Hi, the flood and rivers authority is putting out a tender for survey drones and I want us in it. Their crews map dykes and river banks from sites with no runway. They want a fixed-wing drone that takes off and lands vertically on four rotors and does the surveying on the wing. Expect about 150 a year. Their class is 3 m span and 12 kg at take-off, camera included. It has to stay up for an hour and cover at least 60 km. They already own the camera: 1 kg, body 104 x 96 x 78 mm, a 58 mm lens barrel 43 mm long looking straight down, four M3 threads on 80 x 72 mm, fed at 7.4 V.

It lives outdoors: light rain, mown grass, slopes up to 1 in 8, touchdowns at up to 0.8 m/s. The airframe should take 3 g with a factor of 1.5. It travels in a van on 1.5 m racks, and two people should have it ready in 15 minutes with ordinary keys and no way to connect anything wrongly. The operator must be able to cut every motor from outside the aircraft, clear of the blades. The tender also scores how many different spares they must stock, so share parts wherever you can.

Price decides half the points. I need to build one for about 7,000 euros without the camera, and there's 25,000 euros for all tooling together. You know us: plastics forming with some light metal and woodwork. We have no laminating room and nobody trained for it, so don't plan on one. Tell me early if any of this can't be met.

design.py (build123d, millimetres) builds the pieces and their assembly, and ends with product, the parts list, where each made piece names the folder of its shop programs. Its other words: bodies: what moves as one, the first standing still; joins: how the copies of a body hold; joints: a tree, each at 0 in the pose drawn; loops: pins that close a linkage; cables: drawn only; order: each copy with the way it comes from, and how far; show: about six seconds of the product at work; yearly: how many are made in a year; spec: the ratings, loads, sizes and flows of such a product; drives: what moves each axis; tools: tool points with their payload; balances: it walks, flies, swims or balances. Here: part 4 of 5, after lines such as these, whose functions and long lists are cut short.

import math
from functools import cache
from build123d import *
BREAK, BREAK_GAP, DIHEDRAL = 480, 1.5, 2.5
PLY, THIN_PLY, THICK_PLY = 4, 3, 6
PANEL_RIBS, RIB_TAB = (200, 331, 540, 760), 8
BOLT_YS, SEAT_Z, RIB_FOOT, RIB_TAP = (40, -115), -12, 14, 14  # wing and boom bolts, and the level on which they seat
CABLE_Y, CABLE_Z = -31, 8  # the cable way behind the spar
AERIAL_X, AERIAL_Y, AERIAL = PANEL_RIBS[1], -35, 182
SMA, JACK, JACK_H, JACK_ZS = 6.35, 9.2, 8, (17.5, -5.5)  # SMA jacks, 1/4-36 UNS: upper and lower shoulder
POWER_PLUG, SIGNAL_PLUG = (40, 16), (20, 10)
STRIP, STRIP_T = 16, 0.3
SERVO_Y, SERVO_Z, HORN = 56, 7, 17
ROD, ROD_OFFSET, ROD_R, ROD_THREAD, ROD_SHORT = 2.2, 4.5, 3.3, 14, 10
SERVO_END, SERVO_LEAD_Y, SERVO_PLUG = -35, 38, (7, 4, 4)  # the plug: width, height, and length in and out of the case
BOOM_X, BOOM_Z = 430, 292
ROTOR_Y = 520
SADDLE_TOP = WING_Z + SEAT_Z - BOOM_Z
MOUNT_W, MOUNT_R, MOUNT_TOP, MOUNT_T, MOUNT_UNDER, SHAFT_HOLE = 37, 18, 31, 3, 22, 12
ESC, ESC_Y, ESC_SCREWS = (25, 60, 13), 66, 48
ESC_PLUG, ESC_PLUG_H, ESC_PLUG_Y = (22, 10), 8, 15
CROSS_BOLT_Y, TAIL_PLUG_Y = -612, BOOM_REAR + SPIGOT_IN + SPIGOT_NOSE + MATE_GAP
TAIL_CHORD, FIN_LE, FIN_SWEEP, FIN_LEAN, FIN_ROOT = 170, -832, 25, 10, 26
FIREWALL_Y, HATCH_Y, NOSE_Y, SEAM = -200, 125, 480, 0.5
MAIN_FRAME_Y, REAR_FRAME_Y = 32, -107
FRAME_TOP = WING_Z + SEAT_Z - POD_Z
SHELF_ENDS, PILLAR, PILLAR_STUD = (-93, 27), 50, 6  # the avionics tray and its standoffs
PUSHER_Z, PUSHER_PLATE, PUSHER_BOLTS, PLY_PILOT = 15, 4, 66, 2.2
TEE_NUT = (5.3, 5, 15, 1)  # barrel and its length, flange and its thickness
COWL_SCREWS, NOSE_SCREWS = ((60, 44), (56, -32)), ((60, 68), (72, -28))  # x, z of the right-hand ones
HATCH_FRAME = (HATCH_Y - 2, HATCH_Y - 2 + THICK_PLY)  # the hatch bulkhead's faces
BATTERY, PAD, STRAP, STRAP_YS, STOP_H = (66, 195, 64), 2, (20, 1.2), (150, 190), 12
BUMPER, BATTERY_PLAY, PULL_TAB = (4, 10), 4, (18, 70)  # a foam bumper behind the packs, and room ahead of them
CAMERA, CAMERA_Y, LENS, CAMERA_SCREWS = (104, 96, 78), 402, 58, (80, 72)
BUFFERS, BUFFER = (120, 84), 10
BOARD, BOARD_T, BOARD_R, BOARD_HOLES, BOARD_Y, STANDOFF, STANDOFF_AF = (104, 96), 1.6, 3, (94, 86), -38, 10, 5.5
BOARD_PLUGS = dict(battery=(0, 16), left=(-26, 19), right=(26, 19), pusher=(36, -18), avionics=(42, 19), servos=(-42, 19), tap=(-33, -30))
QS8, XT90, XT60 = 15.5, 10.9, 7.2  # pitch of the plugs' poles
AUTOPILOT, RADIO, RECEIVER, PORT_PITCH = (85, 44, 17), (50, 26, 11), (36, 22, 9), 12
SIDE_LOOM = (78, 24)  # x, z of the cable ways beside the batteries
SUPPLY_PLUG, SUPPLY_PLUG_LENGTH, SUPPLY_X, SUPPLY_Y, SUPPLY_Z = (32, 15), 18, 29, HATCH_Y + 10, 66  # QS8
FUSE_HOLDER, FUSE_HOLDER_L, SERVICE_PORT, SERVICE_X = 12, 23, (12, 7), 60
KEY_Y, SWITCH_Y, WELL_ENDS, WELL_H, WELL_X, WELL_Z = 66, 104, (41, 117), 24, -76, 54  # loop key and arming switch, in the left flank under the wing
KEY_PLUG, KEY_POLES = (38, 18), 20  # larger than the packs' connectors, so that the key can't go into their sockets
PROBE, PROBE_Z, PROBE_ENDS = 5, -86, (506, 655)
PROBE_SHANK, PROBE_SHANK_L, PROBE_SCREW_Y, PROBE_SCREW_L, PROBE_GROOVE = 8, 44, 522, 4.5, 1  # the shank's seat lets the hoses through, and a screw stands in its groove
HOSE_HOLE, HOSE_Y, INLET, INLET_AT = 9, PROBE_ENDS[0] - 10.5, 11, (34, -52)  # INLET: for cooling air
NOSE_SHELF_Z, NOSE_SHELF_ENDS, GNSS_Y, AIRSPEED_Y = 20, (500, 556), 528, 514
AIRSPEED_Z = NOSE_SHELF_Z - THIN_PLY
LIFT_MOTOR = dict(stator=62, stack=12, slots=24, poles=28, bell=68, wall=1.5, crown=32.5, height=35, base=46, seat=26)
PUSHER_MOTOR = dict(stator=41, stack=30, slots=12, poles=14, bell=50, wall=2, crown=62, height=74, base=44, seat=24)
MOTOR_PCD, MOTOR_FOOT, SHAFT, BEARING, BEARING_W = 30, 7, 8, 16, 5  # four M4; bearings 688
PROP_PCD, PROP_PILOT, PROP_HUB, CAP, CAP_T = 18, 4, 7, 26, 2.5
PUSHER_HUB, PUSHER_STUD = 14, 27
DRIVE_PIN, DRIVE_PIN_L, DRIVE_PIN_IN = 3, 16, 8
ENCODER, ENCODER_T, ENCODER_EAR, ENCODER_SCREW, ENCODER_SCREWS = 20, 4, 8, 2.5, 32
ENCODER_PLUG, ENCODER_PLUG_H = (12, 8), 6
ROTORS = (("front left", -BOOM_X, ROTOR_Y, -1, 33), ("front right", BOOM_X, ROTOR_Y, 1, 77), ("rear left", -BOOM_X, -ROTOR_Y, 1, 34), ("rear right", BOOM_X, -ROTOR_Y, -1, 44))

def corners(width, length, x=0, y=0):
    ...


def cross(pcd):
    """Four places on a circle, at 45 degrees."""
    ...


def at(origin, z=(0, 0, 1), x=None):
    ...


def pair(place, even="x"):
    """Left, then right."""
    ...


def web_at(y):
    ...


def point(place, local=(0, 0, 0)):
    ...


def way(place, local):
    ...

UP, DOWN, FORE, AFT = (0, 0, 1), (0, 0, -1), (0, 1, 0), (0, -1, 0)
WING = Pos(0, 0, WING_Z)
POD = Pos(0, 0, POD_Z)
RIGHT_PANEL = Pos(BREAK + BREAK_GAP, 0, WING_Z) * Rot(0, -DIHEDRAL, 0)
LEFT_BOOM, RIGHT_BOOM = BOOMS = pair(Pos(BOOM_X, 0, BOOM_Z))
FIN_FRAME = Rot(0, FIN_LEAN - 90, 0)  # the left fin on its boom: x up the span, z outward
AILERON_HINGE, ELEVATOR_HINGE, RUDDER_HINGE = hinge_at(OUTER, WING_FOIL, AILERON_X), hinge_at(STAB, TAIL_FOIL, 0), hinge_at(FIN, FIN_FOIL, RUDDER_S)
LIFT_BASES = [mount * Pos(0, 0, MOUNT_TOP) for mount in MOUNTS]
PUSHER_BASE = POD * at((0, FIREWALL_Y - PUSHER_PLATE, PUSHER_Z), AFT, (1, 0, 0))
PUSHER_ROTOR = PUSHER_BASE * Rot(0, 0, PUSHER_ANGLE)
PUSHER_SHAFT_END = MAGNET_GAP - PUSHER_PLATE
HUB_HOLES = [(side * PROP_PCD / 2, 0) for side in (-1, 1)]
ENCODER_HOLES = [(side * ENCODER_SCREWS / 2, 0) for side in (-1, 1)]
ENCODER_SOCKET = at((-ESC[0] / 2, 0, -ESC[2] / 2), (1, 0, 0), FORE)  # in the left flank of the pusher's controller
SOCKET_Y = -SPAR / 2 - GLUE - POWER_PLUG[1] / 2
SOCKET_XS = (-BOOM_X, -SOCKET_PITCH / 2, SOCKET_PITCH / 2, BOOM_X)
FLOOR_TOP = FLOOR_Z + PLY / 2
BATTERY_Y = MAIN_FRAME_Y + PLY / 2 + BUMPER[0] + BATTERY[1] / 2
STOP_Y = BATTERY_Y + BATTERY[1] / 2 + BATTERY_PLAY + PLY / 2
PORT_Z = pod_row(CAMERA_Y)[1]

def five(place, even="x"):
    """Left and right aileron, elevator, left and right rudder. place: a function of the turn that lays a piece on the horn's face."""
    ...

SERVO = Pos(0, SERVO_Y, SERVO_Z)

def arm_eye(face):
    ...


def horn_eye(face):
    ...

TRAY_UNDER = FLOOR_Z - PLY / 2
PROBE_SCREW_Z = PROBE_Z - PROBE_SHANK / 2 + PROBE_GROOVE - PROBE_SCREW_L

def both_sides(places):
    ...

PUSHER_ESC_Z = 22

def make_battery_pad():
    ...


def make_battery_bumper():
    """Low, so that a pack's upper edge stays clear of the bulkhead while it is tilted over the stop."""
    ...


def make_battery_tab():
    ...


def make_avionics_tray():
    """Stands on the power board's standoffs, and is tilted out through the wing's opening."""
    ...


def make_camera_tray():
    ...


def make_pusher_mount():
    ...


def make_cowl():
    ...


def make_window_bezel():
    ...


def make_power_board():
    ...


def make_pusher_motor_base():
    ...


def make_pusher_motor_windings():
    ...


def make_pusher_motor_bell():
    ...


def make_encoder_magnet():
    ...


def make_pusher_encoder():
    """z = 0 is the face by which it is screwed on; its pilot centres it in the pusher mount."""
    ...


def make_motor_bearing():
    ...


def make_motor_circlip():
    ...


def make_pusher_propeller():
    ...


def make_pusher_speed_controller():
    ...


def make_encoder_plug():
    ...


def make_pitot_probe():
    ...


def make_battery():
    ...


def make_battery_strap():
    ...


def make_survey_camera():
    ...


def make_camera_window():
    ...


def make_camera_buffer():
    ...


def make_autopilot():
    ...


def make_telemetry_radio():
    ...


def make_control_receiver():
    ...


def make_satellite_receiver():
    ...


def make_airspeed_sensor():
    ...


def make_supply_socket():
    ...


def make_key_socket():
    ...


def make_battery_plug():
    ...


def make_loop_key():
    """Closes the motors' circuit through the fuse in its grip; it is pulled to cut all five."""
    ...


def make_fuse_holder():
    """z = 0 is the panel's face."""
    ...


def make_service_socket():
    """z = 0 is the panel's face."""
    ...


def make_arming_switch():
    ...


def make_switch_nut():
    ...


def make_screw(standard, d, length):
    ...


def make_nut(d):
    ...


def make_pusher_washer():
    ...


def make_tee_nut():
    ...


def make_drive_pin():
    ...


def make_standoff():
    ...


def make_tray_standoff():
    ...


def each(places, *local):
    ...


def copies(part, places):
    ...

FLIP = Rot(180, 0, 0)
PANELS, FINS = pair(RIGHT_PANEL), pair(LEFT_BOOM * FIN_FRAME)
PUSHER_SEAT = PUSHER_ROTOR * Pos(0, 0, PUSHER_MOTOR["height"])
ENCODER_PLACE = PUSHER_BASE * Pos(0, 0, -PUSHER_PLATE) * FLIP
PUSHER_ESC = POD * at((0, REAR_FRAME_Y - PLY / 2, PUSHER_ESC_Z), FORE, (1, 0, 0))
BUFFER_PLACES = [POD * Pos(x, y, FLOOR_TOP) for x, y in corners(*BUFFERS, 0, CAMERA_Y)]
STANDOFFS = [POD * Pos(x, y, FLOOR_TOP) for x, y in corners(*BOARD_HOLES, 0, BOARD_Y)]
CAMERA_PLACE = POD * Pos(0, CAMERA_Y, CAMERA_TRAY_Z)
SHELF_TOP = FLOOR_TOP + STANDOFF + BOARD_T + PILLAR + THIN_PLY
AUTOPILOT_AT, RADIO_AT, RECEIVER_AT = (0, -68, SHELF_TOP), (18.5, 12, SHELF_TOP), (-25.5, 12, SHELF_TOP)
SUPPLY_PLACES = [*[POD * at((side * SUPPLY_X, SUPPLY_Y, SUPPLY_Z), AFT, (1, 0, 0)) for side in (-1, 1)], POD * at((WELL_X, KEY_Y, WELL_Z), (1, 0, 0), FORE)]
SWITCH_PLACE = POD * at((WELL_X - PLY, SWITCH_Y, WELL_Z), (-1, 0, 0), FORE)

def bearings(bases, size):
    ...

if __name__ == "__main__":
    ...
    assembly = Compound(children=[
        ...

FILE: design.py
        *copies(make_screw("TAPPING", 2.9, 13), [POD * at((x, NOSE_Y - PLY, z), AFT) for x, z in both_sides(NOSE_SCREWS)]),  # Nose screw
        POD * at((0, PROBE_ENDS[0], PROBE_Z), FORE) * make_pitot_probe(),  # Pitot probe-1
        POD * Pos(0, PROBE_SCREW_Y, PROBE_SCREW_Z) * FLIP * make_screw("TAPPING", 2.2, PROBE_SCREW_L),  # Probe screw-1
        POD * Pos(0, GNSS_Y, NOSE_SHELF_Z) * make_satellite_receiver(),  # Satellite receiver-1
        POD * Pos(0, AIRSPEED_Y, AIRSPEED_Z) * FLIP * make_airspeed_sensor(),  # Airspeed sensor-1
        POD * make_cowl(),  # Cowl-1
        *copies(make_screw("TAPPING", 2.9, 9.5), [POD * at((x, FIREWALL_Y - 2, z), AFT) for x, z in both_sides(COWL_SCREWS)]),  # Cowl screw
        PUSHER_BASE * Pos(0, 0, -PUSHER_PLATE / 2) * make_pusher_mount(),  # Pusher mount-1
        *copies(make_screw("ISO7380", 4, 12), each([PUSHER_BASE], *[Pos(x, y, 0) for x, y in cross(PUSHER_BOLTS)])),  # Firewall bolt
        *copies(make_tee_nut(), each([PUSHER_BASE * FLIP], *[Pos(x, -y, PUSHER_PLATE + THICK_PLY) for x, y in cross(PUSHER_BOLTS)])),  # Firewall nut
        PUSHER_BASE * make_pusher_motor_base(),  # Pusher motor base-1
        PUSHER_BASE * make_pusher_motor_windings(),  # Pusher motor windings-1
        *copies(make_motor_bearing(), bearings([PUSHER_BASE], PUSHER_MOTOR)),  # Pusher motor bearing
        PUSHER_ROTOR * make_pusher_motor_bell(),  # Pusher motor bell-1
        PUSHER_ROTOR * Pos(0, 0, 1.22) * make_motor_circlip(),  # Pusher motor circlip-1
        *copies(make_screw("ISO4762", 4, 10), each([PUSHER_BASE], *[Pos(x, y, -PUSHER_PLATE) * FLIP for x, y in cross(MOTOR_PCD)])),  # Motor screw
        PUSHER_ROTOR * Pos(0, 0, PUSHER_SHAFT_END) * make_encoder_magnet(),  # Encoder magnet-1
        ENCODER_PLACE * make_pusher_encoder(),  # Pusher encoder-1
        *copies(make_screw("ISO4762", ENCODER_SCREW, 8), [ENCODER_PLACE * Pos(x, y, ENCODER_T) for x, y in ENCODER_HOLES]),  # Encoder screw
        *copies(make_drive_pin(), [PUSHER_SEAT * Pos(x, y, -DRIVE_PIN_IN) for x, y in HUB_HOLES]),  # Drive pin
        PUSHER_SEAT * make_pusher_propeller(),  # Pusher propeller-1
        PUSHER_SEAT * Pos(0, 0, PUSHER_HUB) * make_pusher_washer(),  # Pusher washer-1
        PUSHER_SEAT * Pos(0, 0, PUSHER_HUB + 1.6) * make_nut(8),  # Pusher nut-1
        PUSHER_ESC * make_pusher_speed_controller(),  # Pusher speed controller-1
        PUSHER_ESC * ENCODER_SOCKET * make_encoder_plug(),  # Encoder plug-1
        *copies(make_screw("ISO7380", 3, 8), each([PUSHER_ESC], *[Pos(0, end * ESC_SCREWS / 2, PLY) for end in (-1, 1)])),  # Controller screw
        POD * Pos(0, BOARD_Y, FLOOR_TOP + STANDOFF) * make_power_board(),  # Power board-1
        *copies(make_standoff(), STANDOFFS),  # Standoff
        *copies(make_screw("ISO7380", 3, 8), each(STANDOFFS, Pos(0, 0, -PLY) * FLIP)),  # Standoff screw
        *copies(make_tray_standoff(), each(STANDOFFS, Pos(0, 0, STANDOFF + BOARD_T))),  # Tray standoff
        POD * Pos(0, 0, SHELF_TOP - THIN_PLY / 2) * make_avionics_tray(),  # Avionics tray-1
        *copies(make_screw("ISO7380", 3, 8), each(STANDOFFS, Pos(0, 0, SHELF_TOP - FLOOR_TOP))),  # Tray screw
        POD * Pos(AUTOPILOT_AT) * make_autopilot(),  # Autopilot-1
        POD * Pos(RADIO_AT) * make_telemetry_radio(),  # Telemetry radio-1
        POD * Pos(RECEIVER_AT) * make_control_receiver(),  # Control receiver-1
        *copies(make_supply_socket(), SUPPLY_PLACES[:2]),  # Supply socket
        SUPPLY_PLACES[2] * make_key_socket(),  # Key socket-1
        *copies(make_battery_plug(), SUPPLY_PLACES[:2]),  # Battery plug
        SUPPLY_PLACES[2] * make_loop_key(),  # Loop key-1
        POD * at((0, HATCH_FRAME[1], SUPPLY_Z), FORE, (1, 0, 0)) * make_fuse_holder(),  # Fuse holder-1
        POD * at((SERVICE_X, HATCH_FRAME[1], SUPPLY_Z), FORE, (1, 0, 0)) * make_service_socket(),  # Service socket-1
        SWITCH_PLACE * make_arming_switch(),  # Arming switch-1
        SWITCH_PLACE * make_switch_nut(),  # Switch nut-1
        *copies(make_battery(), pair(POD * Pos(BATTERY[0] / 2, BATTERY_Y, FLOOR_TOP + PAD))),  # Battery
        *copies(make_battery_tab(), pair(POD * Pos(BATTERY[0] - PULL_TAB[0] / 2 - 5, 0, FLOOR_TOP + PAD + BATTERY[2]) * web_at(BATTERY_Y + (BATTERY[1] + STRIP_T) / 2))),  # Battery tab
        POD * Pos(0, 0, FLOOR_TOP) * web_at(MAIN_FRAME_Y + (PLY + BUMPER[0]) / 2) * make_battery_bumper(),  # Battery bumper-1
        POD * Pos(0, BATTERY_Y, FLOOR_TOP + PAD / 2) * make_battery_pad(),  # Battery pad-1
        *copies(make_battery_strap(), [POD * Pos(0, y, TRAY_UNDER) for y in STRAP_YS]),  # Battery strap
        *copies(make_camera_buffer(), BUFFER_PLACES),  # Camera buffer
        *copies(make_nut(4), [*each(BUFFER_PLACES, Pos(0, 0, -PLY) * FLIP), *each(BUFFER_PLACES, Pos(0, 0, BUFFER + THIN_PLY))]),  # Buffer nut
        CAMERA_PLACE * make_camera_tray(),  # Camera tray-1
        CAMERA_PLACE * Pos(0, 0, THIN_PLY / 2) * make_survey_camera(),  # Survey camera-1
        *copies(make_screw("ISO7380", 3, 8), each([CAMERA_PLACE], *[Pos(x, y, -THIN_PLY / 2) * FLIP for x, y in corners(*CAMERA_SCREWS)])),  # Camera screw
        POD * make_window_bezel(),  # Window bezel-1
        POD * Pos(0, CAMERA_Y, PORT_Z + 1.5) * make_camera_window(),  # Camera window-1
    ])


# ---------------------------------------------------------------- product

PAINT, BLACK = "#25272b paint", "black anodised aluminium"
LEFT_RIGHT = ("Left", "Right")
SURFACES = ("left aileron", "right aileron", "elevator", "left rudder", "right rudder")
FLAPS = ("Aileron-1", "Aileron-2", "Elevator-1", "Left rudder-1", "Right rudder-1")
STRIPS = ("Aileron hinge strip-1", "Aileron hinge strip-2", "Elevator hinge strip-1", "Rudder hinge strip-1", "Rudder hinge strip-2")
HINGED_ON = ("Left lower skin-1", "Right lower skin-1", "Stabiliser lower skin-1", "Left fin-1", "Right fin-1")
FAR_SKINS = ("Left upper skin-1", "Right upper skin-1", "Stabiliser upper skin-1", "Left fin-1", "Right fin-1")
SERVO_FRAMES = [f"{name.capitalize()} servo frame-1" for name in SURFACES]
RANGES = ([-20, 20], [-20, 20], [-25, 25], [-25, 25], [-25, 25])
PROPELLERS = ("Clockwise propeller-1", "Anticlockwise propeller-1", "Anticlockwise propeller-2", "Clockwise propeller-2")
HINGES = five(lambda face: Location())
SIDE_WEBS, MIDDLE_WEBS = [f"Centre {name} web" for name in ("spar", "cable", "rear")], ("Middle spar web", "Middle rear web")
PANEL_WEBS = ("Wing nose web", *[f"{name} bay web" for name in ("Root", "Inner", "Aerial", "Servo", "Tip")])
STAB_WEBS = ("Stabiliser inner web", "Stabiliser outer web")


def made(material, finish, *names, **more):
    return {name: {"folder": name.lower().replace(" ", "_"), "material": material, "finish": finish, **more} for name in names}


def unit(bought, material, finish, grams, *threads, **more):
    return {"bought": bought, "material": material, "finish": finish, "grams": grams, **({"threads": list(threads)} if threads else {}), **more}


def thread(d, pitch, start, end, male=False):
    return {"male": male, "d": d, "pitch": pitch, "from": list(start), "to": list(end)}


def several(name, count, index=0, first=1):
    """The names of the index-th lot of `count` copies."""
    return [f"{name}-{first + index * count + k}" for k in range(count)]


LIFT = "brushless outrunner motor 6212, 170 KV, 1400 W, 28 poles, with Hall sensor, shaft 8, hub bored for four pins 3"
PUSH = "brushless outrunner motor 4130, 190 KV, 1300 W, non-magnetic shaft 8 with diametric encoder magnet N35SH"
SERVO_UNIT = "wing servo 30 x 10 x 30.5, 7.4 V, 0.64 N m, steel gears, potentiometer, lead socket"
BASE_THREADS = [thread(4, 0.7, (x, y, 0), (x, y, MOTOR_FOOT)) for x, y in cross(MOTOR_PCD)]
ESC_THREADS = [thread(3, 0.5, (0, end * ESC_SCREWS / 2, 0), (0, end * ESC_SCREWS / 2, -6)) for end in (-1, 1)]
LIFT_SEAT, PUSH_SEAT = LIFT_MOTOR["height"], PUSHER_MOTOR["height"]

pieces = {
    **made("ASA", PAINT, "Centre upper skin", "Centre lower skin", "Left upper skin", "Left lower skin", "Right upper skin", "Right lower skin", "Stabiliser upper skin", "Stabiliser lower skin", "Belly", "Deck", "Hatch", "Nose cone"),
    **made("ASA", "#25272b plastic", "Servo cover"),
    **made("PA12", PAINT, "Wing fairing", "Left wing tip", "Right wing tip", "Pylon", "Pylon nose", "Pylon tail", "Boom nose", "Left tail cone", "Right tail cone", "Tail leg", "Left fin", "Right fin",
           "Left tail corner", "Right tail corner", "Probe fairing", "Cowl", "Nose leg"),
    **made("PA12", "black plastic", "Horn", *[name[:-2] for name in SERVO_FRAMES], "Rear hatch boss", "Front hatch boss", "Hatch catch", "Plug bracket", "Window bezel", "Lead bush", "Switch well",
           "Pod socket cradle", "Boom socket cradle", "Joiner nose", "Tail socket carrier", "Tail plug carrier", "Leg socket", "Cooling duct"),
    **made("plywood", "plywood", "End rib", "Centre rear spar", "Root rib", "Main spar", "Spar doubler", "Stub spar", "Aileron spar", "Inner rib", "Aerial rib", "Jack doubler", "Servo rib", "Outer rib",
           "Stabiliser spar", "Elevator spar", "Stabiliser rib", "Firewall", "Rear bulkhead", "Main bulkhead", "Hatch bulkhead", "Nose bulkhead", "Nose ring", "Nose shelf",
           "Longeron", "Battery tray", "Floor former", "Battery stop", "Power tray", "Avionics tray", "Camera tray", "Rear hatch bow", "Front hatch bow", "Rear hatch ledge", "Front hatch ledge"),
    **made("cedar", PAINT, "Aileron", "Elevator", "Left rudder", "Right rudder"),
    **made("cedar", "cedar", "Centre nose strip", "Wing nose strip", "Stabiliser nose strip"),
    **made("foam", "white foam", "Centre nose web", *SIDE_WEBS, *MIDDLE_WEBS, *PANEL_WEBS, *STAB_WEBS),
    **made("fabric", "#25272b fabric", "Aileron hinge strip", "Elevator hinge strip", "Rudder hinge strip", "Battery tab"),
    **made("aluminium 7075-T6", "anodised aluminium", "Centre spar"),
    **made("aluminium 6061-T6", "anodised aluminium", "Joiner", "Dowel"),
    **made("aluminium 6061-T6", "aluminium", "Crush sleeve"),
    **made("aluminium 6061-T6", PAINT, "Boom"),
    **made("aluminium 6061-T6", BLACK, "Saddle", "Motor mount", "Tail spigot", "Pusher mount", "Propeller cap"),
    **made("aluminium 7075-T6", "aluminium", "Pod rib"),
    **{name: made("aluminium 7075-T6", "aluminium", name, threads=threads)[name] for name, threads in {
        "Inner boom rib": [thread(5, 0.8, (y, SEAT_Z, 0), (y, SEAT_Z + RIB_TAP, 0)) for y in BOLT_YS],
        "Outer boom rib": [thread(5, 0.8, (y, SEAT_Z, 0), (y, SEAT_Z + RIB_TAP, 0)) for y in BOLT_YS]}.items()},
    **made("aluminium 7075-T6", "aluminium", "Joiner nut", "Nut plate", "Wing beam"),
    **made("stainless steel 304", "stainless steel", "Pushrod"),
    **made("foam", "black foam", "Battery pad", "Battery bumper", "Rear hatch seal", "Front hatch seal"),
    **made("rubber EPDM", "black rubber", "Foot", "Nose foot"),
    **made("FR4", "green", "Power board"),
    "Lift motor base": unit(LIFT, "aluminium 7075", BLACK, 38, *BASE_THREADS),
    "Lift motor windings": unit(LIFT, "copper on silicon steel", "copper", 150),
    "Lift motor bearing": unit(LIFT, "steel", "steel", 4),
    "Lift motor bell": unit(LIFT, "aluminium and steel", BLACK, 103.5, *[thread(3, 0.5, (side * PROP_PCD / 2, 0, LIFT_SEAT), (side * PROP_PCD / 2, 0, LIFT_SEAT - 7.5)) for side in (-1, 1)]),
    "Lift motor circlip": unit(LIFT, "spring steel", "blackened steel", 0.5),
    "Pusher motor base": unit(PUSH, "aluminium 7075", BLACK, 45, *BASE_THREADS),
    "Pusher motor windings": unit(PUSH, "copper on silicon steel", "copper", 185),
    "Pusher motor bearing": unit(PUSH, "steel", "steel", 4),
    "Pusher motor bell": unit(PUSH, "aluminium and steel", BLACK, 145, thread(8, 1.25, (0, 0, PUSH_SEAT + PUSHER_STUD), (0, 0, PUSH_SEAT + 8), True)),
    "Pusher motor circlip": unit(PUSH, "spring steel", "blackened steel", 0.5),
    "Encoder magnet": unit(PUSH, "NdFeB", "nickel", 0.5),
    "Pusher encoder": unit("absolute magnetic angle encoder, 12 bit, PWM output, 5 V, potted, with lead", "aluminium", BLACK, 4),
    "Clockwise propeller": unit("carbon propeller 21 x 7, clockwise, hub drilled for two pins 3", "carbon fibre", "#18191b plastic", 42),
    "Anticlockwise propeller": unit("carbon propeller 21 x 7, anticlockwise, hub drilled for two pins 3", "carbon fibre", "#18191b plastic", 42),
    "Pusher propeller": unit("carbon pusher propeller 18 x 10", "carbon fibre", "#18191b plastic", 52),
    "Lift speed controller": unit("brushless speed controller 12S, 60 A, potted, with capacitors, inlet socket, current limit and propeller parking", "aluminium", BLACK, 62, *ESC_THREADS),
    "Pusher speed controller": unit("brushless speed controller 12S, 60 A, potted, with capacitors, plugged leads, current limit, encoder socket, propeller parking and heat sink", "aluminium", BLACK, 70,
                                    *ESC_THREADS),
    "Encoder plug": unit("keyed cable plug, 3 signal contacts", "PA6", "black plastic", 1),
    "Controller plug": unit("keyed cable plug, 2 x 40 A and 2 signal contacts", "PA6", "yellow plastic", 4),
    "Servo plug": unit("keyed cable plug, 3 x 3 A", "PA6", "white plastic", 0.3),
    "Servo case": unit(SERVO_UNIT, "aluminium", "red anodised aluminium", 21),
    "Servo output": unit(SERVO_UNIT, "steel", "blackened steel", 2),
    "Pushrod keeper": unit("push-on retainer for 2.2 mm rod", "stainless steel", "stainless steel", 0.1),
    "Ball link": unit("ball link M2.5, ball bored 2", "PA6", "black plastic", 0.5, thread(2.5, 0.45, (0, ROD_SHORT + 9, 0), (0, ROD_SHORT - 2, 0))),
    "Link ball": unit("ball link M2.5, ball bored 2", "stainless steel", "stainless steel", 0.6),
    "Power socket": unit("floating blind-mate socket, 2 x 75 A and 12 signal contacts, two coaxial inserts", "PA6-GF30", "black plastic", 11),
    "Power plug": unit("blind-mate plug, 2 x 75 A and 12 signal contacts, two coaxial inserts", "PA6-GF30", "black plastic", 10),
    "Signal socket": unit("floating blind-mate socket, 6 x 3 A, two coaxial inserts", "PA6-GF30", "black plastic", 3),
    "Signal plug": unit("blind-mate plug, 6 x 3 A, two coaxial inserts", "PA6-GF30", "black plastic", 3),
    "Tail spar": unit("roll-wrapped carbon tube 25 x 24 x 250", "carbon fibre", "#18191b plastic", 15),
    "Bolt hole plug": unit("rubber blanking plug for a 10 mm hole", "rubber EPDM", "black rubber", 0.4),
    "Aerial jack": unit("SMA panel jack on coaxial lead", "nickel-plated brass", "nickel", 4, thread(SMA, 0.706, (0, 0, 7), (0, 0, 0), True)),
    "Aerial": unit("glass-fibre rod aerial 900 MHz, SMA", "glass fibre", "black plastic", 12, thread(SMA, 0.706, (0, 0, 0), (0, 0, 8))),
    "Pitot probe": unit("pitot-static tube 5 x 150, shank 8", "stainless steel", "blackened steel", 10),
    "Battery": unit("lithium polymer battery 6S, 22.2 V, 18 Ah, 400 Wh, with balance lead, protection and thermistor", "lithium cells", "#35507a plastic", 1750),
    "Battery strap": unit("hook-and-loop strap 20 x 450", "fabric", "black fabric", 8),
    "Survey camera": unit("survey camera 61 MP with 35 mm lens, 7.4 V", "aluminium", "#44474c paint", 1000, *[thread(3, 0.5, (x, y, 0), (x, y, 7)) for x, y in corners(*CAMERA_SCREWS)]),
    "Camera window": unit("optical window 62 x 2", "glass", "clear", 15),
    "Camera buffer": unit("rubber buffer mount 10 x 10 M4, two studs 10 mm", "rubber NR", "black rubber", 4, thread(4, 0.7, (0, 0, -10), (0, 0, 0), True), thread(4, 0.7, (0, 0, BUFFER + 10), (0, 0, BUFFER), True)),
    "Autopilot": unit("autopilot with inertial unit and barometer, 5 V 3 W, on foam tape", "ABS", "#e0701c plastic", 60),
    "Telemetry radio": unit("telemetry radio 900 MHz, 5 V 2 W, two aerial ports", "ABS", "grey plastic", 22),
    "Control receiver": unit("radio control receiver 900 MHz, 5 V", "ABS", "black plastic", 10),
    "Satellite receiver": unit("GNSS receiver with compass and remote identification, 5 V", "ABS", "black plastic", 36),
    "Airspeed sensor": unit("differential pressure sensor, 5 V", "ABS", "black plastic", 6),
    "Supply socket": unit("anti-spark connector QS8, socket, 110 A, 180 A for a minute", "PA6", "black plastic", 19),
    "Key socket": unit("anti-spark connector with 10 mm contacts, socket, 110 A, 180 A for a minute", "PA6", "black plastic", 27),
    "Battery plug": unit("anti-spark connector QS8, plug, 110 A, 180 A for a minute", "PA6", "black plastic", 19),
    "Loop key": unit("anti-spark loop key with 10 mm contacts and fuse 58 V 175 A", "PA6", "red plastic", 42),
    "Fuse holder": unit("panel fuse holder with fuse 5 x 20, 125 V DC 5 A", "PA6", "black plastic", 6),
    "Service socket": unit("USB-C panel socket on a lead", "PA6", "black plastic", 3),
    "Wing seal": unit("self-adhesive sponge strip 3 x 6, 800 long", "foam", "black foam", 3),
    "Arming switch": unit("lit push button, 5 V 0.1 A, bush M8 x 0.75", "nickel-plated brass", "red plastic", 5, thread(8, 0.75, (0, 0, 5.5), (0, 0, -PLY), True)),
    "Firewall nut": unit("bond-in tee nut M4 x 6", "steel", "zinc steel", 1.7, thread(4, 0.7, (0, 0, -TEE_NUT[1]), (0, 0, TEE_NUT[3]))),
    "Thumb screw": unit("flat knurled thumb screw M4 x 16", "aluminium", BLACK, 2.5, thread(4, 0.7, (0, 0, 0), (0, 0, -16), True)),
    "Standoff": unit("hexagon standoff M3 x 10, female-female, 5.5 across flats, brass", "brass", "brass", 1.76, *[thread(3, 0.5, (0, 0, z), (0, 0, STANDOFF / 2)) for z in (0, STANDOFF)]),
    "Tray standoff": unit("male-female hexagon standoff M3 x 50 + 6, 5.5 across flats, aluminium", "aluminium", "aluminium", 3.4,
                          thread(3, 0.5, (0, 0, -PILLAR_STUD), (0, 0, 0), True), thread(3, 0.5, (0, 0, PILLAR), (0, 0, PILLAR - 10))),
    # Screws in metal threads take medium thread lock; wing, boom and joiner bolts and thumb screws, which are undone in the field, have a nylon patch
    **{name: {"bought": standard} for name, standard in {
        "Front wing bolt": "ISO4762 M5x35", "Rear wing bolt": "ISO4762 M5x25", "Joiner bolt": "ISO4762 M5x16", "Boom bolt": "ISO4762 M5x16", "Mount screw": "ISO7380 M5x12",
        "Motor screw": "ISO4762 M4x10", "Propeller screw": "ISO4762 M3x16", "Link screw": "ISO4762 M2x12", "Link nut": "ISO4032 M2", "Rod nut": "ISO4032 M2.5", "Tail bolt": "ISO4762 M4x65", "Tail nut": "ISO10511 M4",
        "Beam screw": "ISO7380 M4x12", "Leg screw": "ISO10642 M4x16", "Firewall bolt": "ISO7380 M4x12", "Probe screw": "TAPPING 2.2x4.5", "Buffer nut": "ISO10511 M4",
        "Pusher washer": "ISO7089 M8", "Pusher nut": "ISO7040 M8", "Controller screw": "ISO7380 M3x8", "Standoff screw": "ISO7380 M3x8", "Camera screw": "ISO7380 M3x8", "Tray screw": "ISO7380 M3x8",
        "Servo screw": "TAPPING 2.2x6.5", "Cover screw": "TAPPING 2.2x6.5", "Foot screw": "TAPPING 2.2x9.5", "Stabiliser screw": "TAPPING 2.9x13", "Nose screw": "TAPPING 2.9x13", "Cowl screw": "TAPPING 2.9x9.5",
        "Switch nut": "ISO4035 M8x0.75", "Insert": "INSERT M4x8", "Saddle pin": "ISO2338 3x16", "Drive pin": "ISO2338 3x16", "Hub pin": "ISO2338 3x14", "Encoder screw": "ISO4762 M2.5x8"}.items()},
}

bodies, joints, loops, drives, joins = {"airframe": []}, [], [], [], []


def bond(piece, *others, how="glue"):
    joins.extend([piece, other, how] for other in others)


def put(names, direction=None, travel=60, **more):
    names = [names] if isinstance(names, str) else list(names)
    return {"put": names, **({"from": [round(v, 5) for v in direction], "travel": travel} if direction else {}), **more}


def built(name, *group_steps):
    return {"group": name, "steps": list(group_steps)}


def motor_parts(kind, n):
    return [f"{kind} motor base-{n}", f"{kind} motor windings-{n}", *several(f"{kind} motor bearing", 2, n - 1), f"{kind} motor bell-{n}", f"{kind} motor circlip-{n}"]


for n, (name, x, y, hand, _) in enumerate(ROTORS, 1):
    bodies[f"{name} rotor"] = [f"Lift motor bell-{n}", f"Lift motor circlip-{n}", PROPELLERS[n - 1], f"Propeller cap-{n}", *several("Propeller screw", 2, n - 1), *several("Hub pin", 2, n - 1)]
    joints.append({"name": f"{name} rotor", "type": "hinge", "on": "airframe", "moves": f"{name} rotor", "at": point(LIFT_BASES[n - 1]), "axis": UP})
    drives.append({"joint": f"{name} rotor", "by": [f"Lift motor windings-{n}", f"Lift motor bell-{n}"], "rated": 0.9, "peak": 1.5, "speed": 6500 * 6})
bodies["pusher"] = ["Pusher motor bell-1", "Pusher motor circlip-1", "Encoder magnet-1", *several("Drive pin", 2), "Pusher propeller-1", "Pusher washer-1", "Pusher nut-1"]
joints.append({"name": "pusher", "type": "hinge", "on": "airframe", "moves": "pusher", "at": point(PUSHER_BASE), "axis": AFT})
drives.append({"joint": "pusher", "by": ["Pusher motor windings-1", "Pusher motor bell-1"], "rated": 1.0, "peak": 1.5, "speed": 8000 * 6})

for k, name in enumerate(SURFACES):
    n, axis = k + 1, way(HINGES[k], (1, 0, 0))
    bodies[name] = [FLAPS[k], f"Horn-{n}", f"Link ball-{n}", f"Link screw-{n}", f"Link nut-{n}"]
    bodies[f"{name} arm"] = [f"Servo output-{n}"]
    bodies[f"{name} rod"] = [f"Pushrod-{n}", f"Pushrod keeper-{n}", f"Rod nut-{n}", f"Ball link-{n}"]
    joints += [{"name": f"{name} servo", "type": "hinge", "on": "airframe", "moves": f"{name} arm", "at": point(five(lambda face: SERVO)[k]), "axis": axis, "range": RANGES[k]},
               {"name": f"{name} rod", "type": "hinge", "on": f"{name} arm", "moves": f"{name} rod", "at": point(five(arm_eye)[k]), "axis": axis},
               {"name": name, "type": "hinge", "on": "airframe", "moves": name, "at": point(HINGES[k]), "axis": axis, "flexes": STRIPS[k]}]
    loops.append({"type": "ball", "between": [f"{name} rod", name], "at": point(five(horn_eye)[k])})
    drives.append({"joint": f"{name} servo", "by": [f"Servo case-{n}", f"Servo output-{n}"], "rated": 0.25, "peak": 0.64, "speed": 600})
    bond(STRIPS[k], HINGED_ON[k], FLAPS[k])
    bond(f"Horn-{n}", FLAPS[k])
    bond(SERVO_FRAMES[k], FAR_SKINS[k])
    bond(f"Pushrod keeper-{n}", f"Pushrod-{n}", how="press")  # it grips by sprung teeth
    bond(f"Servo plug-{n}", f"Servo case-{n}", how="press")  # held by its sprung contacts


def linkage_steps(k):
    """Hinges a surface and fits its servo, all from the horn's side; the lead is drawn out of the bay to be plugged in."""
    n, out = k + 1, way(HINGES[k], DOWN)
    face, outboard = way(five(lambda face: face)[k], DOWN), way(five(arm_eye, "z")[k], (1, 0, 0))
    inboard, rod, servo = [-v for v in outboard], f"{SURFACES[k]} pushrod", f"{SURFACES[k]} servo"
    return [put(SERVO_FRAMES[k], out, 30), built(servo, put([f"Servo case-{n}", f"Servo output-{n}"]), put(f"Servo plug-{n}", inboard, 10)), put(f"@{servo}", out, 30),
            put(several("Servo screw", 3, k), out, 25), put(f"Servo cover-{n}", out, 25),
            put(several("Cover screw", 4, k), out, 15), put(FLAPS[k], out, 30), put(STRIPS[k], face, 10), put(f"Horn-{n}", face, 15),
            built(rod, put(f"Pushrod-{n}"), put(f"Rod nut-{n}", way(five(arm_eye)[k], AFT), 20), put([f"Ball link-{n}", f"Link ball-{n}"], way(five(arm_eye)[k], AFT), 20)), put(f"@{rod}", outboard, 14),
            put(f"Pushrod keeper-{n}", inboard, 8), put(f"Link screw-{n}", outboard, 15), put(f"Link nut-{n}", inboard, 8)]


OUTWARD = ((-1, 0, 0), (1, 0, 0))
CENTRE_RIBS = ("Pod rib", "Inner boom rib", "Outer boom rib", "End rib")
CENTRE_SKINS = ("Centre upper skin-1", "Centre lower skin-1")


def centre_half(n):
    """Each rib slides along the spar until it meets the cradle or the webs inboard of it."""
    out, webs, cradle = OUTWARD[n - 1], [f"{name}-{n}" for name in SIDE_WEBS], f"Boom socket cradle-{n}"
    ribs = [f"{name}-{n}" for name in CENTRE_RIBS]
    for name in (*ribs, *webs, f"Centre nose strip-{n}"):
        bond(name, *CENTRE_SKINS)
    bond("Centre spar-1", *ribs, webs[0], cradle)
    bond(cradle, f"Power socket-{(1, 4)[n - 1]}")
    bond(f"Signal socket-{n}", ribs[3])
    return [put(ribs[0], out, BREAK), put(webs, UP), put(ribs[1], out, BREAK), put(cradle, UP), put(ribs[2], out), put(ribs[3], out), put(f"Signal socket-{n}", out, 20)]


THROUGH_WEBS = [f"{name}-1" for name in ("Centre nose web", *MIDDLE_WEBS)]
centre_wing = built(
    "centre wing", put("Centre spar-1"), put("Pod socket cradle-1", UP), *centre_half(1), *centre_half(2), put(THROUGH_WEBS, UP), put(several("Power socket", 4), DOWN),
    put("Centre rear spar-1", AFT), put(CENTRE_SKINS[1], DOWN), put(several("Centre nose strip", 2), UP), put(CENTRE_SKINS[0], UP), put("Wing fairing-1", FORE))
for name in ("Centre rear spar-1", *THROUGH_WEBS, "Wing fairing-1"):
    bond(name, *CENTRE_SKINS)
bond("Centre spar-1", "Pod socket cradle-1", "Middle spar web-1", *several("Power socket", 4))
bond("Pod socket cradle-1", "Power socket-2", "Power socket-3")
bond(*CENTRE_SKINS)
bond(CENTRE_SKINS[0], *several("Bolt hole plug", 4), how="press")


def outer_wing(n):
    side, out = LEFT_RIGHT[n - 1], OUTWARD[n - 1]
    up, down, inward = way(PANELS[n - 1], UP), way(PANELS[n - 1], DOWN), [-v for v in out]
    skins, ribs = (f"{side} upper skin-1", f"{side} lower skin-1"), [f"{rib} rib-{n}" for rib in ("Inner", "Aerial", "Servo", "Outer")]
    aerials, doublers = [(n, down)] + [(3, up)] * (n == 2), several("Jack doubler", 2, n - 1)
    webs, strip = [f"{name}-{n}" for name in PANEL_WEBS], f"Wing nose strip-{n}"
    bond(f"Joiner-{n}", f"Joiner nut-{n}", f"Joiner nose-{n}", f"Root rib-{n}", f"Main spar-{n}", f"Stub spar-{n}")
    bond(f"Root rib-{n}", f"Dowel-{n}", f"Signal plug-{n}")
    bond(f"Main spar-{n}", f"Spar doubler-{n}", *ribs)
    bond(f"Aileron spar-{n}", *ribs)
    bond(f"Aerial rib-{n}", *doublers)
    for k, _ in aerials:
        bond(f"Aerial jack-{k}", f"Aerial rib-{n}", *doublers)
    bond(*skins)
    for name in skins:
        bond(name, f"Root rib-{n}", f"Main spar-{n}", f"Spar doubler-{n}", f"Stub spar-{n}", f"Aileron spar-{n}", f"{side} wing tip-1", *ribs, *doublers, *webs, strip)
    return built(
        f"{side} wing", put(f"Joiner-{n}"), put(f"Joiner nut-{n}", inward, 30), put(f"Root rib-{n}", inward, 180), put(f"Joiner nose-{n}", inward, 20),
        put(f"Main spar-{n}", FORE, 100), put(f"Spar doubler-{n}", FORE, 100), put(f"Stub spar-{n}", AFT, 200),
        put(f"Dowel-{n}", out, 40), put(f"Signal plug-{n}", out, 30), put(ribs, AFT, 130), put(doublers, up), put(f"Aileron spar-{n}", AFT), *[put(f"Aerial jack-{k}", toward, 30) for k, toward in aerials],
        put(skins[1], down), put(webs, up), put(strip, up), put(skins[0], up), put(f"{side} wing tip-1", way(PANELS[n - 1], out), 30),
        *linkage_steps(n - 1), *[put(f"Aerial-{k}", toward, 20) for k, toward in aerials])


def lift_drive(n):
    bond(f"Lead bush-{n}", f"Motor mount-{n}")
    bond(f"Lift motor bell-{n}", *several("Hub pin", 2, n - 1))  # retaining compound
    bond(f"Controller plug-{n}", f"Lift speed controller-{n}", how="press")  # held by its sprung contacts
    return built(f"lift drive {n}", put(f"Motor mount-{n}"), put(f"Lead bush-{n}", DOWN, 20), put(motor_parts("Lift", n), UP), put(several("Hub pin", 2, n - 1), UP, 20), put(several("Motor screw", 4, n - 1), DOWN, 30),
                 put(f"Lift speed controller-{n}", DOWN, 30), put(several("Controller screw", 2, n - 1), UP, 20), put(f"Controller plug-{n}", DOWN, 15))


def boom(n):
    """The boom with its front drive n and its rear drive n + 2."""
    tube, saddles, pins, inlet = f"Boom-{n}", several("Saddle", 2, n - 1), several("Saddle pin", 2, n - 1), f"Power plug-{(1, 4)[n - 1]}"
    pylons, carrier = [f"{name}-{n}" for name in ("Pylon", "Pylon nose", "Pylon tail")], f"Tail socket carrier-{n}"
    front, rear = several("Nut plate", 2, n - 1), several("Nut plate", 2, n + 1)
    bond(tube, *saddles, *pylons, *front, *rear, carrier, f"Boom nose-{n}")
    for pin, saddle in zip(pins, saddles):
        bond(pin, saddle)
    bond(inlet, pylons[0])
    bond(carrier, f"Signal socket-{n + 2}")
    return built(
        f"{LEFT_RIGHT[n - 1]} boom", put(tube), put(saddles[0], FORE, 560), put(saddles[1], AFT, 540), put(pins, UP, 20), put(pylons, UP), put(inlet, UP, 30),
        put(front[1], FORE, 190), put(front[0], FORE, 40), put(rear[1], AFT, 250), put(rear[0], AFT, 100), put(carrier, AFT, 80), put(f"Signal socket-{n + 2}", AFT, 90), put(f"Boom nose-{n}", FORE, 20),
        *[step for k in (n, n + 2) for step in (lift_drive(k), put(f"@lift drive {k}", UP, 40), put(several("Mount screw", 2, k - 1), UP, 20))])

def fin(n):
    side, span = LEFT_RIGHT[n - 1], way(pair(LEFT_BOOM * FIN_FRAME, "y")[n - 1], (math.cos(math.radians(FIN_SWEEP)), 0, 0))
    span[1] = -math.sin(math.radians(FIN_SWEEP))
    bond(f"{side} tail cone-1", f"Tail spigot-{n}", f"Tail spar-{n}", f"{side} fin-1", f"Tail leg-{n}")
    bond(f"{side} tail corner-1", f"{side} fin-1", *STAB_SKINS, *STAB_SPARS)
    bond(f"Tail plug carrier-{n}", f"Tail spigot-{n}", f"Tail spar-{n}", f"Signal plug-{n + 2}")
    bond(f"Crush sleeve-{n}", f"Tail spigot-{n}")
    return built(f"{side} fin", put(f"{side} tail cone-1"), put(f"Tail spigot-{n}", FORE, 40), put(f"Tail spar-{n}", FORE, 300), put(f"Tail plug carrier-{n}", FORE),
                 put(f"Crush sleeve-{n}", UP), put(f"Signal plug-{n + 2}", FORE, 20),
                 put(f"{side} fin-1", span, 30), put(f"{side} tail corner-1", span, 30), put(f"Tail leg-{n}", DOWN, 30), put(f"Foot-{n}", DOWN, 20), put(f"Foot screw-{n}", DOWN, 25), *linkage_steps(n + 2))


STAB_SKINS, STAB_RIBS = ("Stabiliser upper skin-1", "Stabiliser lower skin-1"), several("Stabiliser rib", 2)
STAB_SPARS, STAB_FILLERS = ("Stabiliser spar-1", "Elevator spar-1"), ["Stabiliser nose strip-1", *[copy for name in STAB_WEBS for copy in several(name, 2)]]
bond(*STAB_SKINS)
bond(STAB_SPARS[0], *STAB_RIBS)
for name in STAB_SKINS:
    bond(name, *STAB_SPARS, *STAB_RIBS, *STAB_FILLERS)
tail = built(
    "tail", put(STAB_SPARS[0]), put(STAB_RIBS, AFT, 20), put(STAB_SPARS[1], AFT, 20), put(STAB_SKINS[1], DOWN), put(STAB_FILLERS, UP), put(STAB_SKINS[0], UP), *linkage_steps(2),
    *[step for n in (1, 2) for step in (fin(n), put(f"@{LEFT_RIGHT[n - 1]} fin", OUTWARD[n - 1], 60))], put(several("Stabiliser screw", 2), DOWN, 20))

BULKHEADS = ("Firewall-1", "Rear bulkhead-1", "Main bulkhead-1", "Hatch bulkhead-1", "Nose bulkhead-1")
LONGERONS, SOCKETS, PACKS = several("Longeron", 2), [*several("Supply socket", 2), "Key socket-1"], several("Battery", 2)
HATCH_FITTINGS = ("Rear hatch boss-1", "Front hatch boss-1", "Rear hatch bow-1", "Front hatch bow-1")
SUPPLY_PLUGS = ("Battery plug-1", "Battery plug-2", "Loop key-1")
for name in (*LONGERONS, "Belly-1"):
    bond(name, *BULKHEADS)
bond("Power tray-1", *BULKHEADS[1:3])
bond("Battery tray-1", *BULKHEADS[2:], "Battery stop-1", "Battery pad-1")
bond("Deck-1", *BULKHEADS[:4], *LONGERONS, "Belly-1", "Switch well-1", "Wing seal-1")
bond("Belly-1", *LONGERONS, "Window bezel-1", "Cooling duct-1")
bond("Leg socket-1", *BULKHEADS[2:4], "Battery tray-1")
bond("Floor former-1", "Battery tray-1", "Belly-1")
bond("Battery bumper-1", "Main bulkhead-1")
bond("Switch well-1", SOCKETS[2])
bond("Window bezel-1", "Camera window-1")
bond("Plug bracket-1", "Main bulkhead-1", "Power plug-2", "Power plug-3")
bond("Avionics tray-1", "Autopilot-1", "Telemetry radio-1", "Control receiver-1")  # by foam tape, which peels off
bond("Hatch bulkhead-1", "Hatch catch-1", "Rear hatch ledge-1", "Rear hatch seal-1", "Fuse holder-1", "Service socket-1", *SOCKETS[:2])
bond("Nose bulkhead-1", "Hatch catch-2", "Front hatch ledge-1", "Front hatch seal-1")
bond("Firewall-1", *several("Firewall nut", 4))
bond("Pusher motor bell-1", *several("Drive pin", 2))  # retaining compound
bond("Encoder plug-1", "Pusher speed controller-1", how="press")  # held by its sprung contacts
bond("Nose cone-1", "Nose ring-1", "Nose shelf-1", "Probe fairing-1")
bond("Nose shelf-1", "Satellite receiver-1", "Airspeed sensor-1")  # by foam tape
for n, name in enumerate(PACKS, 1):
    bond(f"Battery tab-{n}", name)
bond("Hatch-1", *HATCH_FITTINGS)
for halves in zip(SUPPLY_PLUGS, SOCKETS):
    bond(*halves, how="press")  # held by its sprung contacts, and pulled by hand
for k, name in enumerate(("Hatch catch-1", "Hatch catch-2", "Nose leg-1", "Nose leg-1"), 1):
    bond(f"Insert-{k}", name, how="press")  # knurled, and melted in
for name in several("Battery strap", 2):
    bond(name, "Battery tray-1", *PACKS, how="tie")  # closed by hook and loop

pod = [
    put("Rear bulkhead-1"), put("Wing beam-2", AFT, 30), put(several("Beam screw", 2, 1), FORE, 20), put("Pusher speed controller-1", AFT, 30), put(several("Controller screw", 2, 4), FORE, 20),
    built("power tray", put("Power tray-1"), put(several("Standoff", 4), UP, 20), put(several("Standoff screw", 4), DOWN, 20), put("Power board-1", UP, 20), put(several("Tray standoff", 4), UP, 30)),
    put("@power tray", FORE, 30), put("Avionics tray-1", UP, 90), put(several("Tray screw", 4), UP, 90), put(["Autopilot-1", "Telemetry radio-1", "Control receiver-1"], UP, 90),
    built("main frame", put("Main bulkhead-1"), put("Wing beam-1", FORE, 30), put(several("Beam screw", 2), AFT, 20), put("Plug bracket-1", AFT, 30), put(["Power plug-2", "Power plug-3"], UP, 30),
          put("Battery bumper-1", FORE, 20)),
    put("@main frame", FORE, 160),
    built("hatch frame", put("Hatch bulkhead-1"), put("Hatch catch-1", FORE, 20), put("Insert-1", UP, 20), put([*SOCKETS[:2], "Fuse holder-1", "Service socket-1"], FORE, 30),
          put("Rear hatch ledge-1", FORE, 30), put("Rear hatch seal-1", FORE, 30), put("Leg socket-1", AFT, 20)),
    built("floor", put("Battery tray-1"), put("@hatch frame", AFT, 150), put("Battery stop-1", UP, 20), put(several("Camera buffer", 4), UP, 20), put(several("Buffer nut", 4), DOWN, 20),
          put("Floor former-1", DOWN, 20)),
    put("@floor", FORE, 40),
    built("nose", put("Nose cone-1"), put("Probe fairing-1", DOWN, 20), put("Pitot probe-1", FORE, 160), put("Probe screw-1", DOWN, 15),
          put("Nose shelf-1", AFT, 90), put(["Satellite receiver-1", "Airspeed sensor-1"], AFT, 90),
          put("Nose ring-1", AFT, 20), put("Nose bulkhead-1", AFT, 20), put(several("Nose screw", 4), AFT, 20), put("Hatch catch-2", AFT, 20), put("Insert-2", UP, 20),
          put("Front hatch ledge-1", AFT, 30), put("Front hatch seal-1", AFT, 30)),
    put("@nose", FORE, 30),
    built("pusher drive", put("Pusher mount-1"), put([*motor_parts("Pusher", 1), "Encoder magnet-1"], AFT, 30), put(several("Motor screw", 4, 4), FORE, 20),
          put("Pusher encoder-1", FORE, 20), put(several("Encoder screw", 2), FORE, 20), put("Firewall-1", FORE, 20),
          put(several("Firewall nut", 4), FORE, 20), put(several("Firewall bolt", 4), AFT, 30), put(several("Drive pin", 2), AFT, 40)),
    put(LONGERONS[0], OUTWARD[0]), put(LONGERONS[1], OUTWARD[1]), put("@pusher drive", AFT, 40), put("Encoder plug-1", OUTWARD[0], 15),
    built("belly", put("Belly-1"), put(["Window bezel-1", "Cooling duct-1"], UP, 100), put("Camera window-1", UP, 100)), put("@belly", DOWN, 120),
    built("nose leg", put("Nose leg-1"), put(["Insert-3", "Insert-4"], UP, 20), put("Nose foot-1", DOWN, 20), put("Foot screw-3", DOWN, 25)), put("@nose leg", DOWN, 60), put(several("Leg screw", 2), UP, 180),
    built("deck", put("Deck-1"), put("Switch well-1", OUTWARD[1], 30), put([SOCKETS[2], "Arming switch-1"], OUTWARD[1], 30), put("Switch nut-1", OUTWARD[0], 25)),
    put("@deck", UP, 140), put("Wing seal-1", UP, 30), put("Cowl-1", AFT, 130), put(several("Cowl screw", 4), AFT, 90),
]

order = [
    *pod, centre_wing, put("@centre wing", UP, 80), put([*several("Front wing bolt", 2), *several("Rear wing bolt", 2)], UP), put(several("Bolt hole plug", 4), UP, 20),
    *[step for n in (1, 2) for step in (boom(n), put(f"@{LEFT_RIGHT[n - 1]} boom", DOWN, 80), put(several("Boom bolt", 4, n - 1), DOWN))],
    tail, put("@tail", AFT, 100), put(several("Tail bolt", 2), UP, 80), put(several("Tail nut", 2), DOWN, 20),
    *[step for n in (1, 2) for step in (outer_wing(n), put(f"@{LEFT_RIGHT[n - 1]} wing", OUTWARD[n - 1], 170))], put(several("Joiner bolt", 2), DOWN, 40),
    put("Battery pad-1", path=[[0, 0, 25], [0, 130, 0], [0, 0, 170]]),
    built("camera", put("Camera tray-1"), put("Survey camera-1", UP), put(several("Camera screw", 4), DOWN, 20)), put("@camera", UP, 210), put(several("Buffer nut", 4, 1), UP, 170),
    *[step for n in (1, 2) for step in (built(f"pack {n}", put(f"Battery-{n}"), put(f"Battery tab-{n}", FORE, 10)), put(f"@pack {n}", path=[[0, 0, STOP_H], [0, 114, 0], [0, 0, 170]]))],
    put(several("Battery strap", 2), in_place="threaded"), put(SUPPLY_PLUGS[:2], FORE, 20),
    put(PROPELLERS, UP, 30), put(several("Propeller cap", 4), UP, 20), put(several("Propeller screw", 8), UP, 30), put("Pusher propeller-1", AFT, 40), put("Pusher washer-1", AFT, 25), put("Pusher nut-1", AFT, 25),
    built("hatch", put("Hatch-1"), put(HATCH_FITTINGS, DOWN, 130)), put("@hatch", UP, 140), put(several("Thumb screw", 2), UP, 30), put("Loop key-1", OUTWARD[0], 30),
]

# Rails
#   Motors, 44.4 V: 41 A in hover, 138 A with all five controllers at their limits, 155 A at the motors' ratings. Two 6S packs in series, each on its QS8, through the loop key in the pod's flank,
#     which holds the 175 A fuse and cuts all five drives; 8 AWG to the power board. From its two XT90: 10 AWG through the pod's plugs and the wing to the booms' plugs, and 12 AWG on to the four
#     lift controllers. From its XT60: 12 AWG to the pusher's.
#   Avionics, 44.4 V 2 A: tapped ahead of the loop key, through a 5 A fuse of its own, to the board's two converters; control stays alive when the key is pulled or its fuse blows.
#   5 V 3 A, from the power board, with the signals of current and voltage: autopilot, and through it radio, receiver, satellite receiver and airspeed sensor.
#   7.4 V 5 A, from the power board: the autopilot's servo rail, and through it the five servos and the camera.
# Drives and inputs
#   Each lift motor: a 60 A controller under its mount, limited to 27 A (1.5 N m); three phases and a Hall lead; throttle by the wing loom and the boom's plug. Braking is electrical.
#   Pusher motor: a 60 A controller on the rear bulkhead, limited to 30 A (1.5 N m: 6600 rpm at rest, 8000 in fast flight); three phases; throttle and telemetry by a lead of its own.
#   Pusher encoder: 5 V, return and angle by a plugged lead to that controller, which brakes the blades level and holds them there at zero throttle. The autopilot gives the pusher throttle
#     only above 5 m, and checks by the telemetry that it is parked before take-off and before the last descent.
#   Aileron servos: wing loom and the plug at the panel break. Rudder and elevator servos: wing loom, boom's plug and the plug in the tail spigot.
#   Servos and lift controllers are plugged in, on leads with slack enough to lift them out. The service socket under the hatch reaches the autopilot.
#   Arming switch: the autopilot's safety input, which stops all five controllers. Aerials: coaxial leads from radio and receiver by the pod's plugs, the centre wing and the plugs at the panel breaks.
#   Each loom and servo lead is one jacket round its supply, return and signal cores, and is drawn as one cable
#   The harness runs in braided sleeve where it passes metal ribs, and is tied to each rib and bulkhead; sleeve and ties aren't drawn
RED, DARK, LOOM, COAX, SERVO_LEAD = "red rubber", "black rubber", "grey rubber", "#8a6a3c plastic", "#d06a20 plastic"
cables = []


def lay(d, finish, frame, *way_points, sides=(1,)):
    """A cable along straight runs, with bends of a little over three diameters; side -1 mirrors it."""
    spots = [(frame * Pos(p)).position for p in way_points]
    runs = [(b - a).normalized() for a, b in zip(spots, spots[1:])]
    stations = [(spots[0], runs[0])]
    for corner, before, after in zip(spots[1:], runs, runs[1:]):
        reach = max(3.2 * d * math.tan(math.radians(before.get_angle(after)) / 2), d)
        stations += [(corner - before * reach, before), (corner + after * reach, after)]
    stations.append((spots[-1], runs[-1]))
    for side in sides:
        flip = lambda v: [round(side * v.X, 3), round(v.Y, 3), round(v.Z, 3)]
        cables.append({"d": d, "finish": finish, "through": [["airframe", flip(spot), flip(run)] for spot, run in stations]})


def snaked(start, end, swing, count):
    """Way points that swing from side to side, which gives a cable its slack."""
    start, end = Vector(start), Vector(end)
    return [tuple(start), *[tuple(start + (end - start) * ((k + 1) / (count + 1)) + Vector(swing) * (-1) ** k) for k in range(count)], tuple(end)]


def on_board(plug, dx=0, dy=0, z=FLOOR_TOP + STANDOFF + BOARD_T):
    return BOARD_PLUGS[plug][0] + dx, BOARD_Y + BOARD_PLUGS[plug][1] + dy, z


def drop(spot, z):
    """The last two points of a cable that comes down on a spot from the level z."""
    return (*spot[:2], z), spot


def port(k, row):
    """The autopilot's socket k, from the left, in its front (1) or rear (-1) row."""
    return (k - 2.5) * PORT_PITCH, AUTOPILOT_AT[1] + row * (AUTOPILOT[1] / 2 - 5), SHELF_TOP + AUTOPILOT[2] - 4


BOTH, POLES = (-1, 1), ((1, RED), (-1, DARK))
CELLS_TOP, PLUG_UNDER, PACK_LEADS_Y = FLOOR_TOP + PAD + BATTERY[2], FRAME_TOP - 12, STOP_Y - 16
SUPPLY_FRONT, SUPPLY_BACK = SUPPLY_Y + SUPPLY_PLUG_LENGTH, SUPPLY_Y - SUPPLY_PLUG_LENGTH
LOOM_X, LOOM_Z = SIDE_LOOM

# Pod: supply. Each pack's plus is its left pole.
INNER_POLE, OUTER_POLE, KEY_BACK, FUSE_BACK = SUPPLY_X - QS8 / 2, SUPPLY_X + QS8 / 2, WELL_X + SUPPLY_PLUG_LENGTH, HATCH_FRAME[1] - FUSE_HOLDER_L
lay(6.5, RED, POD, *[(x, SUPPLY_BACK - back, SUPPLY_Z) for x, back in ((-INNER_POLE, 0), (-INNER_POLE, 28), (INNER_POLE, 28), (INNER_POLE, 0))])
lay(6.5, RED, POD, (-OUTER_POLE, SUPPLY_BACK, SUPPLY_Z), (-OUTER_POLE, 106, SUPPLY_Z), (-OUTER_POLE, KEY_Y + KEY_POLES / 2, WELL_Z), (KEY_BACK, KEY_Y + KEY_POLES / 2, WELL_Z))
lay(6.5, RED, POD, (KEY_BACK, KEY_Y - KEY_POLES / 2, WELL_Z), (-33, KEY_Y - KEY_POLES / 2, WELL_Z), (-33, 24, 46), *drop(on_board("battery", dy=QS8 / 2), 46))
lay(6.5, DARK, POD, (OUTER_POLE, SUPPLY_BACK, SUPPLY_Z), (OUTER_POLE, 88, SUPPLY_Z), (33, 52, 46), (33, 24, 46), *drop(on_board("battery", dy=-QS8 / 2), 46))
lay(2, RED, POD, (-31, SUPPLY_BACK, SUPPLY_Z + 5), (-31, FUSE_BACK + 3, SUPPLY_Z + 5), (-3, FUSE_BACK + 3, SUPPLY_Z + 5))
lay(2, RED, POD, (0, FUSE_BACK, SUPPLY_Z), (0, FUSE_BACK - 8, SUPPLY_Z), (0, FUSE_BACK - 8, 31), (-61, 48, 31), (-61, 15, 31), (-61, -20, -5), *drop(on_board("tap"), -5))
for pole, colour in POLES:
    for side in BOTH:
        x = side * SUPPLY_X - pole * QS8 / 2
        lay(6.5, colour, POD, (x, PACK_LEADS_Y, CELLS_TOP), (x, PACK_LEADS_Y, SUPPLY_Z), (x, SUPPLY_FRONT, SUPPLY_Z))
    lay(5.5, colour, POD, on_board("right", pole * XT90 / 2), on_board("right", pole * XT90 / 2, z=PLUG_UNDER), sides=BOTH)
    x, y = on_board("pusher", pole * XT60 / 2)[0], REAR_FRAME_Y - 8.5 - 3 * pole
    lay(4.5, colour, POD, *drop(on_board("pusher", pole * XT60 / 2), -2)[::-1], (x, y, -2), (ESC[0] / 2, y, -2))
lay(3, LOOM, POD, *drop(on_board("avionics"), 48)[::-1], *drop(port(5, 1), 48))
lay(3, RED, POD, *drop(on_board("servos"), 48)[::-1], *drop(port(0, 1), 48))
for x, colour in ((-4, RED), (0, DARK), (4, "yellow rubber")):
    y, z, behind = REAR_FRAME_Y - 9, PUSHER_Z - 17.2, FIREWALL_Y - PUSHER_PLATE
    lay(3, colour, POD, (x, y, PUSHER_ESC_Z - ESC[1] / 2), (x, y, -42), (x, behind - 3, -42), (x, behind - 3, z), (x, behind - 14.8, z))

# Pod: signals
lay(4, LOOM, POD, (11, SOCKET_Y, PLUG_UNDER), (11, SOCKET_Y, 53), *drop(port(4, 1), 53), sides=BOTH)
for side, (x, y, z), (_, length, height), k in ((1, RADIO_AT, RADIO, 3), (-1, RECEIVER_AT, RECEIVER, 2)):
    lay(2, LOOM, POD, *drop((x, y + length / 2 - 5, z + height - 4), 38)[::-1], (side * 16, -8, 38), (side * 16, -30, 39), *drop(port(k, 1), 39))
for x, y, z in ((26, RADIO_AT[1] - RADIO[1] / 2, 26), (26, RADIO_AT[1] - RADIO[1] / 2, 22), (-26, RECEIVER_AT[1] - RECEIVER[1] / 2, 23)):
    lay(1.8, COAX, POD, (x, y, z), (x, SOCKET_Y + z - 24, z), (x, SOCKET_Y + z - 24, PLUG_UNDER))
lay(2, LOOM, POD, *drop(port(0, -1), 44)[::-1], (-30, REAR_FRAME_Y - 9, 44), (-ESC[0] / 2, REAR_FRAME_Y - 9, 44))
ENCODER_INLET = point(POD.inverse() * PUSHER_ESC * ENCODER_SOCKET, (0, 0, -ENCODER_PLUG_H))
lay(2.5, LOOM, POD, (0, FIREWALL_Y + ENCODER_T, PUSHER_Z), (0, FIREWALL_Y + 30, PUSHER_Z), (-42, FIREWALL_Y + 45, PUSHER_ESC_Z), (-42, *ENCODER_INLET[1:]), ENCODER_INLET)
lay(2.5, LOOM, POD, *drop(port(2, -1), 54)[::-1], (-50, -45, 50), (-50, 45, 38), (-46, 80, 36), (-46, SWITCH_Y, WELL_Z), (WELL_X - PLY + 19, SWITCH_Y, WELL_Z))
lay(2.5, LOOM, POD, *drop(port(3, -1), 53)[::-1], (56, -45, 51), (56, 45, 46), (SERVICE_X, 95, SUPPLY_Z), (SERVICE_X, HATCH_FRAME[1] - 12, SUPPLY_Z))
NOSE_LEADS = ((5, 1.3, [(57, 490, 27), (0, 490, 27), (0, GNSS_Y - 25, 27)]), (4, -1.3, [(57, 490, 2), *drop((0, AIRSPEED_Y - 4, AIRSPEED_Z - 5), -4)]))
for k, dz, ends in NOSE_LEADS:
    lay(2.5, LOOM, POD, *drop(port(k, -1), 48 + dz)[::-1], (56, -45, 46 + dz), (56, 45, 38 + dz), (LOOM_X, 90, LOOM_Z + dz), (LOOM_X, 400, LOOM_Z + dz), (57, 462, ends[0][2]), *ends)
lay(3, LOOM, POD, *drop(port(1, -1), 50)[::-1], (-56, -45, 44), (-56, 45, 38), (-LOOM_X, 90, LOOM_Z), (-LOOM_X, CAMERA_Y - 20, LOOM_Z), (-CAMERA[0] / 2, CAMERA_Y - 20, LOOM_Z))
# Pitot and static hoses, with a bight that lets the probe be drawn out on them
lay(3, "clear", POD, (1.6, PROBE_ENDS[0], PROBE_Z), (1.6, HOSE_Y - 1.5, PROBE_Z), (1.6, HOSE_Y - 1.5, -52), (4, 560, -46), (4, 560, -20), *drop((4, AIRSPEED_Y + 5, AIRSPEED_Z - 9), -20), sides=BOTH)

# Centre wing
SOCKET_BACK = SOCKET_Y - POWER_PLUG[1] / 2
for pole, colour in POLES:
    lay(5.5, colour, WING, (SOCKET_XS[2] + POWER_PLUG[0] / 2, SOCKET_Y - 2 + 3 * pole, 1), (BOOM_X - POWER_PLUG[0] / 2, SOCKET_Y - 2 + 3 * pole, 1), sides=BOTH)
lay(3.5, LOOM, WING, (26, SOCKET_BACK, 3), (26, -39.5, 3), (BOOM_X - 6, -39.5, 3), (BOOM_X - 6, SOCKET_BACK, 3), sides=BOTH)
lay(3, LOOM, WING, (12, SOCKET_BACK, 3), (12, -43.5, 3), (BOOM_X - 2, -43.5, 8), (BREAK - 23, CABLE_Y + 3, CABLE_Z), (BREAK - 12, CABLE_Y + 3, CABLE_Z), sides=BOTH)
for x, y, z, sides in ((36, -38, CABLE_Z + 1.2, (1,)), (32, -41, CABLE_Z - 1.2, BOTH)):
    lay(1.8, COAX, WING, (x, SOCKET_BACK, -1.5), (x, y, -1.5), (BOOM_X + 5, y, -1.5), (BREAK - 22, CABLE_Y - 4, z), (BREAK - 12, CABLE_Y - 4, z), sides=sides)

# Outer wings
SERVO_INLET = [(x, SERVO_LEAD_Y, SERVO_Z) for x in (-60, SERVO_END - SERVO_PLUG[2])]
PLUG_BACK = 10 - BREAK_GAP + CABLE_Z * math.sin(math.radians(DIHEDRAL))
lay(2.5, SERVO_LEAD, RIGHT_PANEL, (PLUG_BACK, CABLE_Y + 5, 7), (PANEL_RIBS[0], CABLE_Y + 3, 6), *snaked((AERIAL_X + 8, -14, 6), (PANEL_RIBS[2] - 30, -14, 6), (0, 21, 0), 5),
    (PANEL_RIBS[2], CABLE_Y, 6), *[point(AILERON_HINGE, p) for p in SERVO_INLET], sides=BOTH)
for z, dz, sides in ((JACK_ZS[0] - JACK_H / 2, 1.2, (1,)), (JACK_ZS[1] + JACK_H / 2, -1.2, BOTH)):
    lay(1.8, COAX, RIGHT_PANEL, (PLUG_BACK, CABLE_Y - 4, 7 + dz), (PANEL_RIBS[0] + 20, CABLE_Y - 2, 6 + dz), (AERIAL_X - 30, AERIAL_Y, z), (AERIAL_X - JACK / 2, AERIAL_Y, z), sides=sides)

# Booms
BOOM_PLUG_UNDER, ESC_UNDER = SADDLE_TOP - 12, MOUNT_TOP - MOUNT_T - ESC[2]
for end in (-1, 1):
    for d, colour, x in ((4, RED, -8), (4, DARK, -3.5), (2, LOOM, 0.5)):
        y, esc = SOCKET_Y + 2.5 * end, end * (ROTOR_Y - ESC_Y - ESC_PLUG_Y)
        lay(d, colour, RIGHT_BOOM, (x, y, BOOM_PLUG_UNDER), (x, y, -3), *snaked((x, y + 30 * end, -3), (x, esc - 45 * end, -3), (0, 0, 18), 7), (x, esc, -8), (x, esc, ESC_UNDER - ESC_PLUG_H), sides=BOTH)
lay(3.5, SERVO_LEAD, RIGHT_BOOM, (7, SOCKET_Y, BOOM_PLUG_UNDER), (7, SOCKET_Y, -6), (7, TAIL_PLUG_Y + 60, -6), (0, TAIL_PLUG_Y + 30, 0), (0, TAIL_PLUG_Y + 12, 0), sides=BOTH)
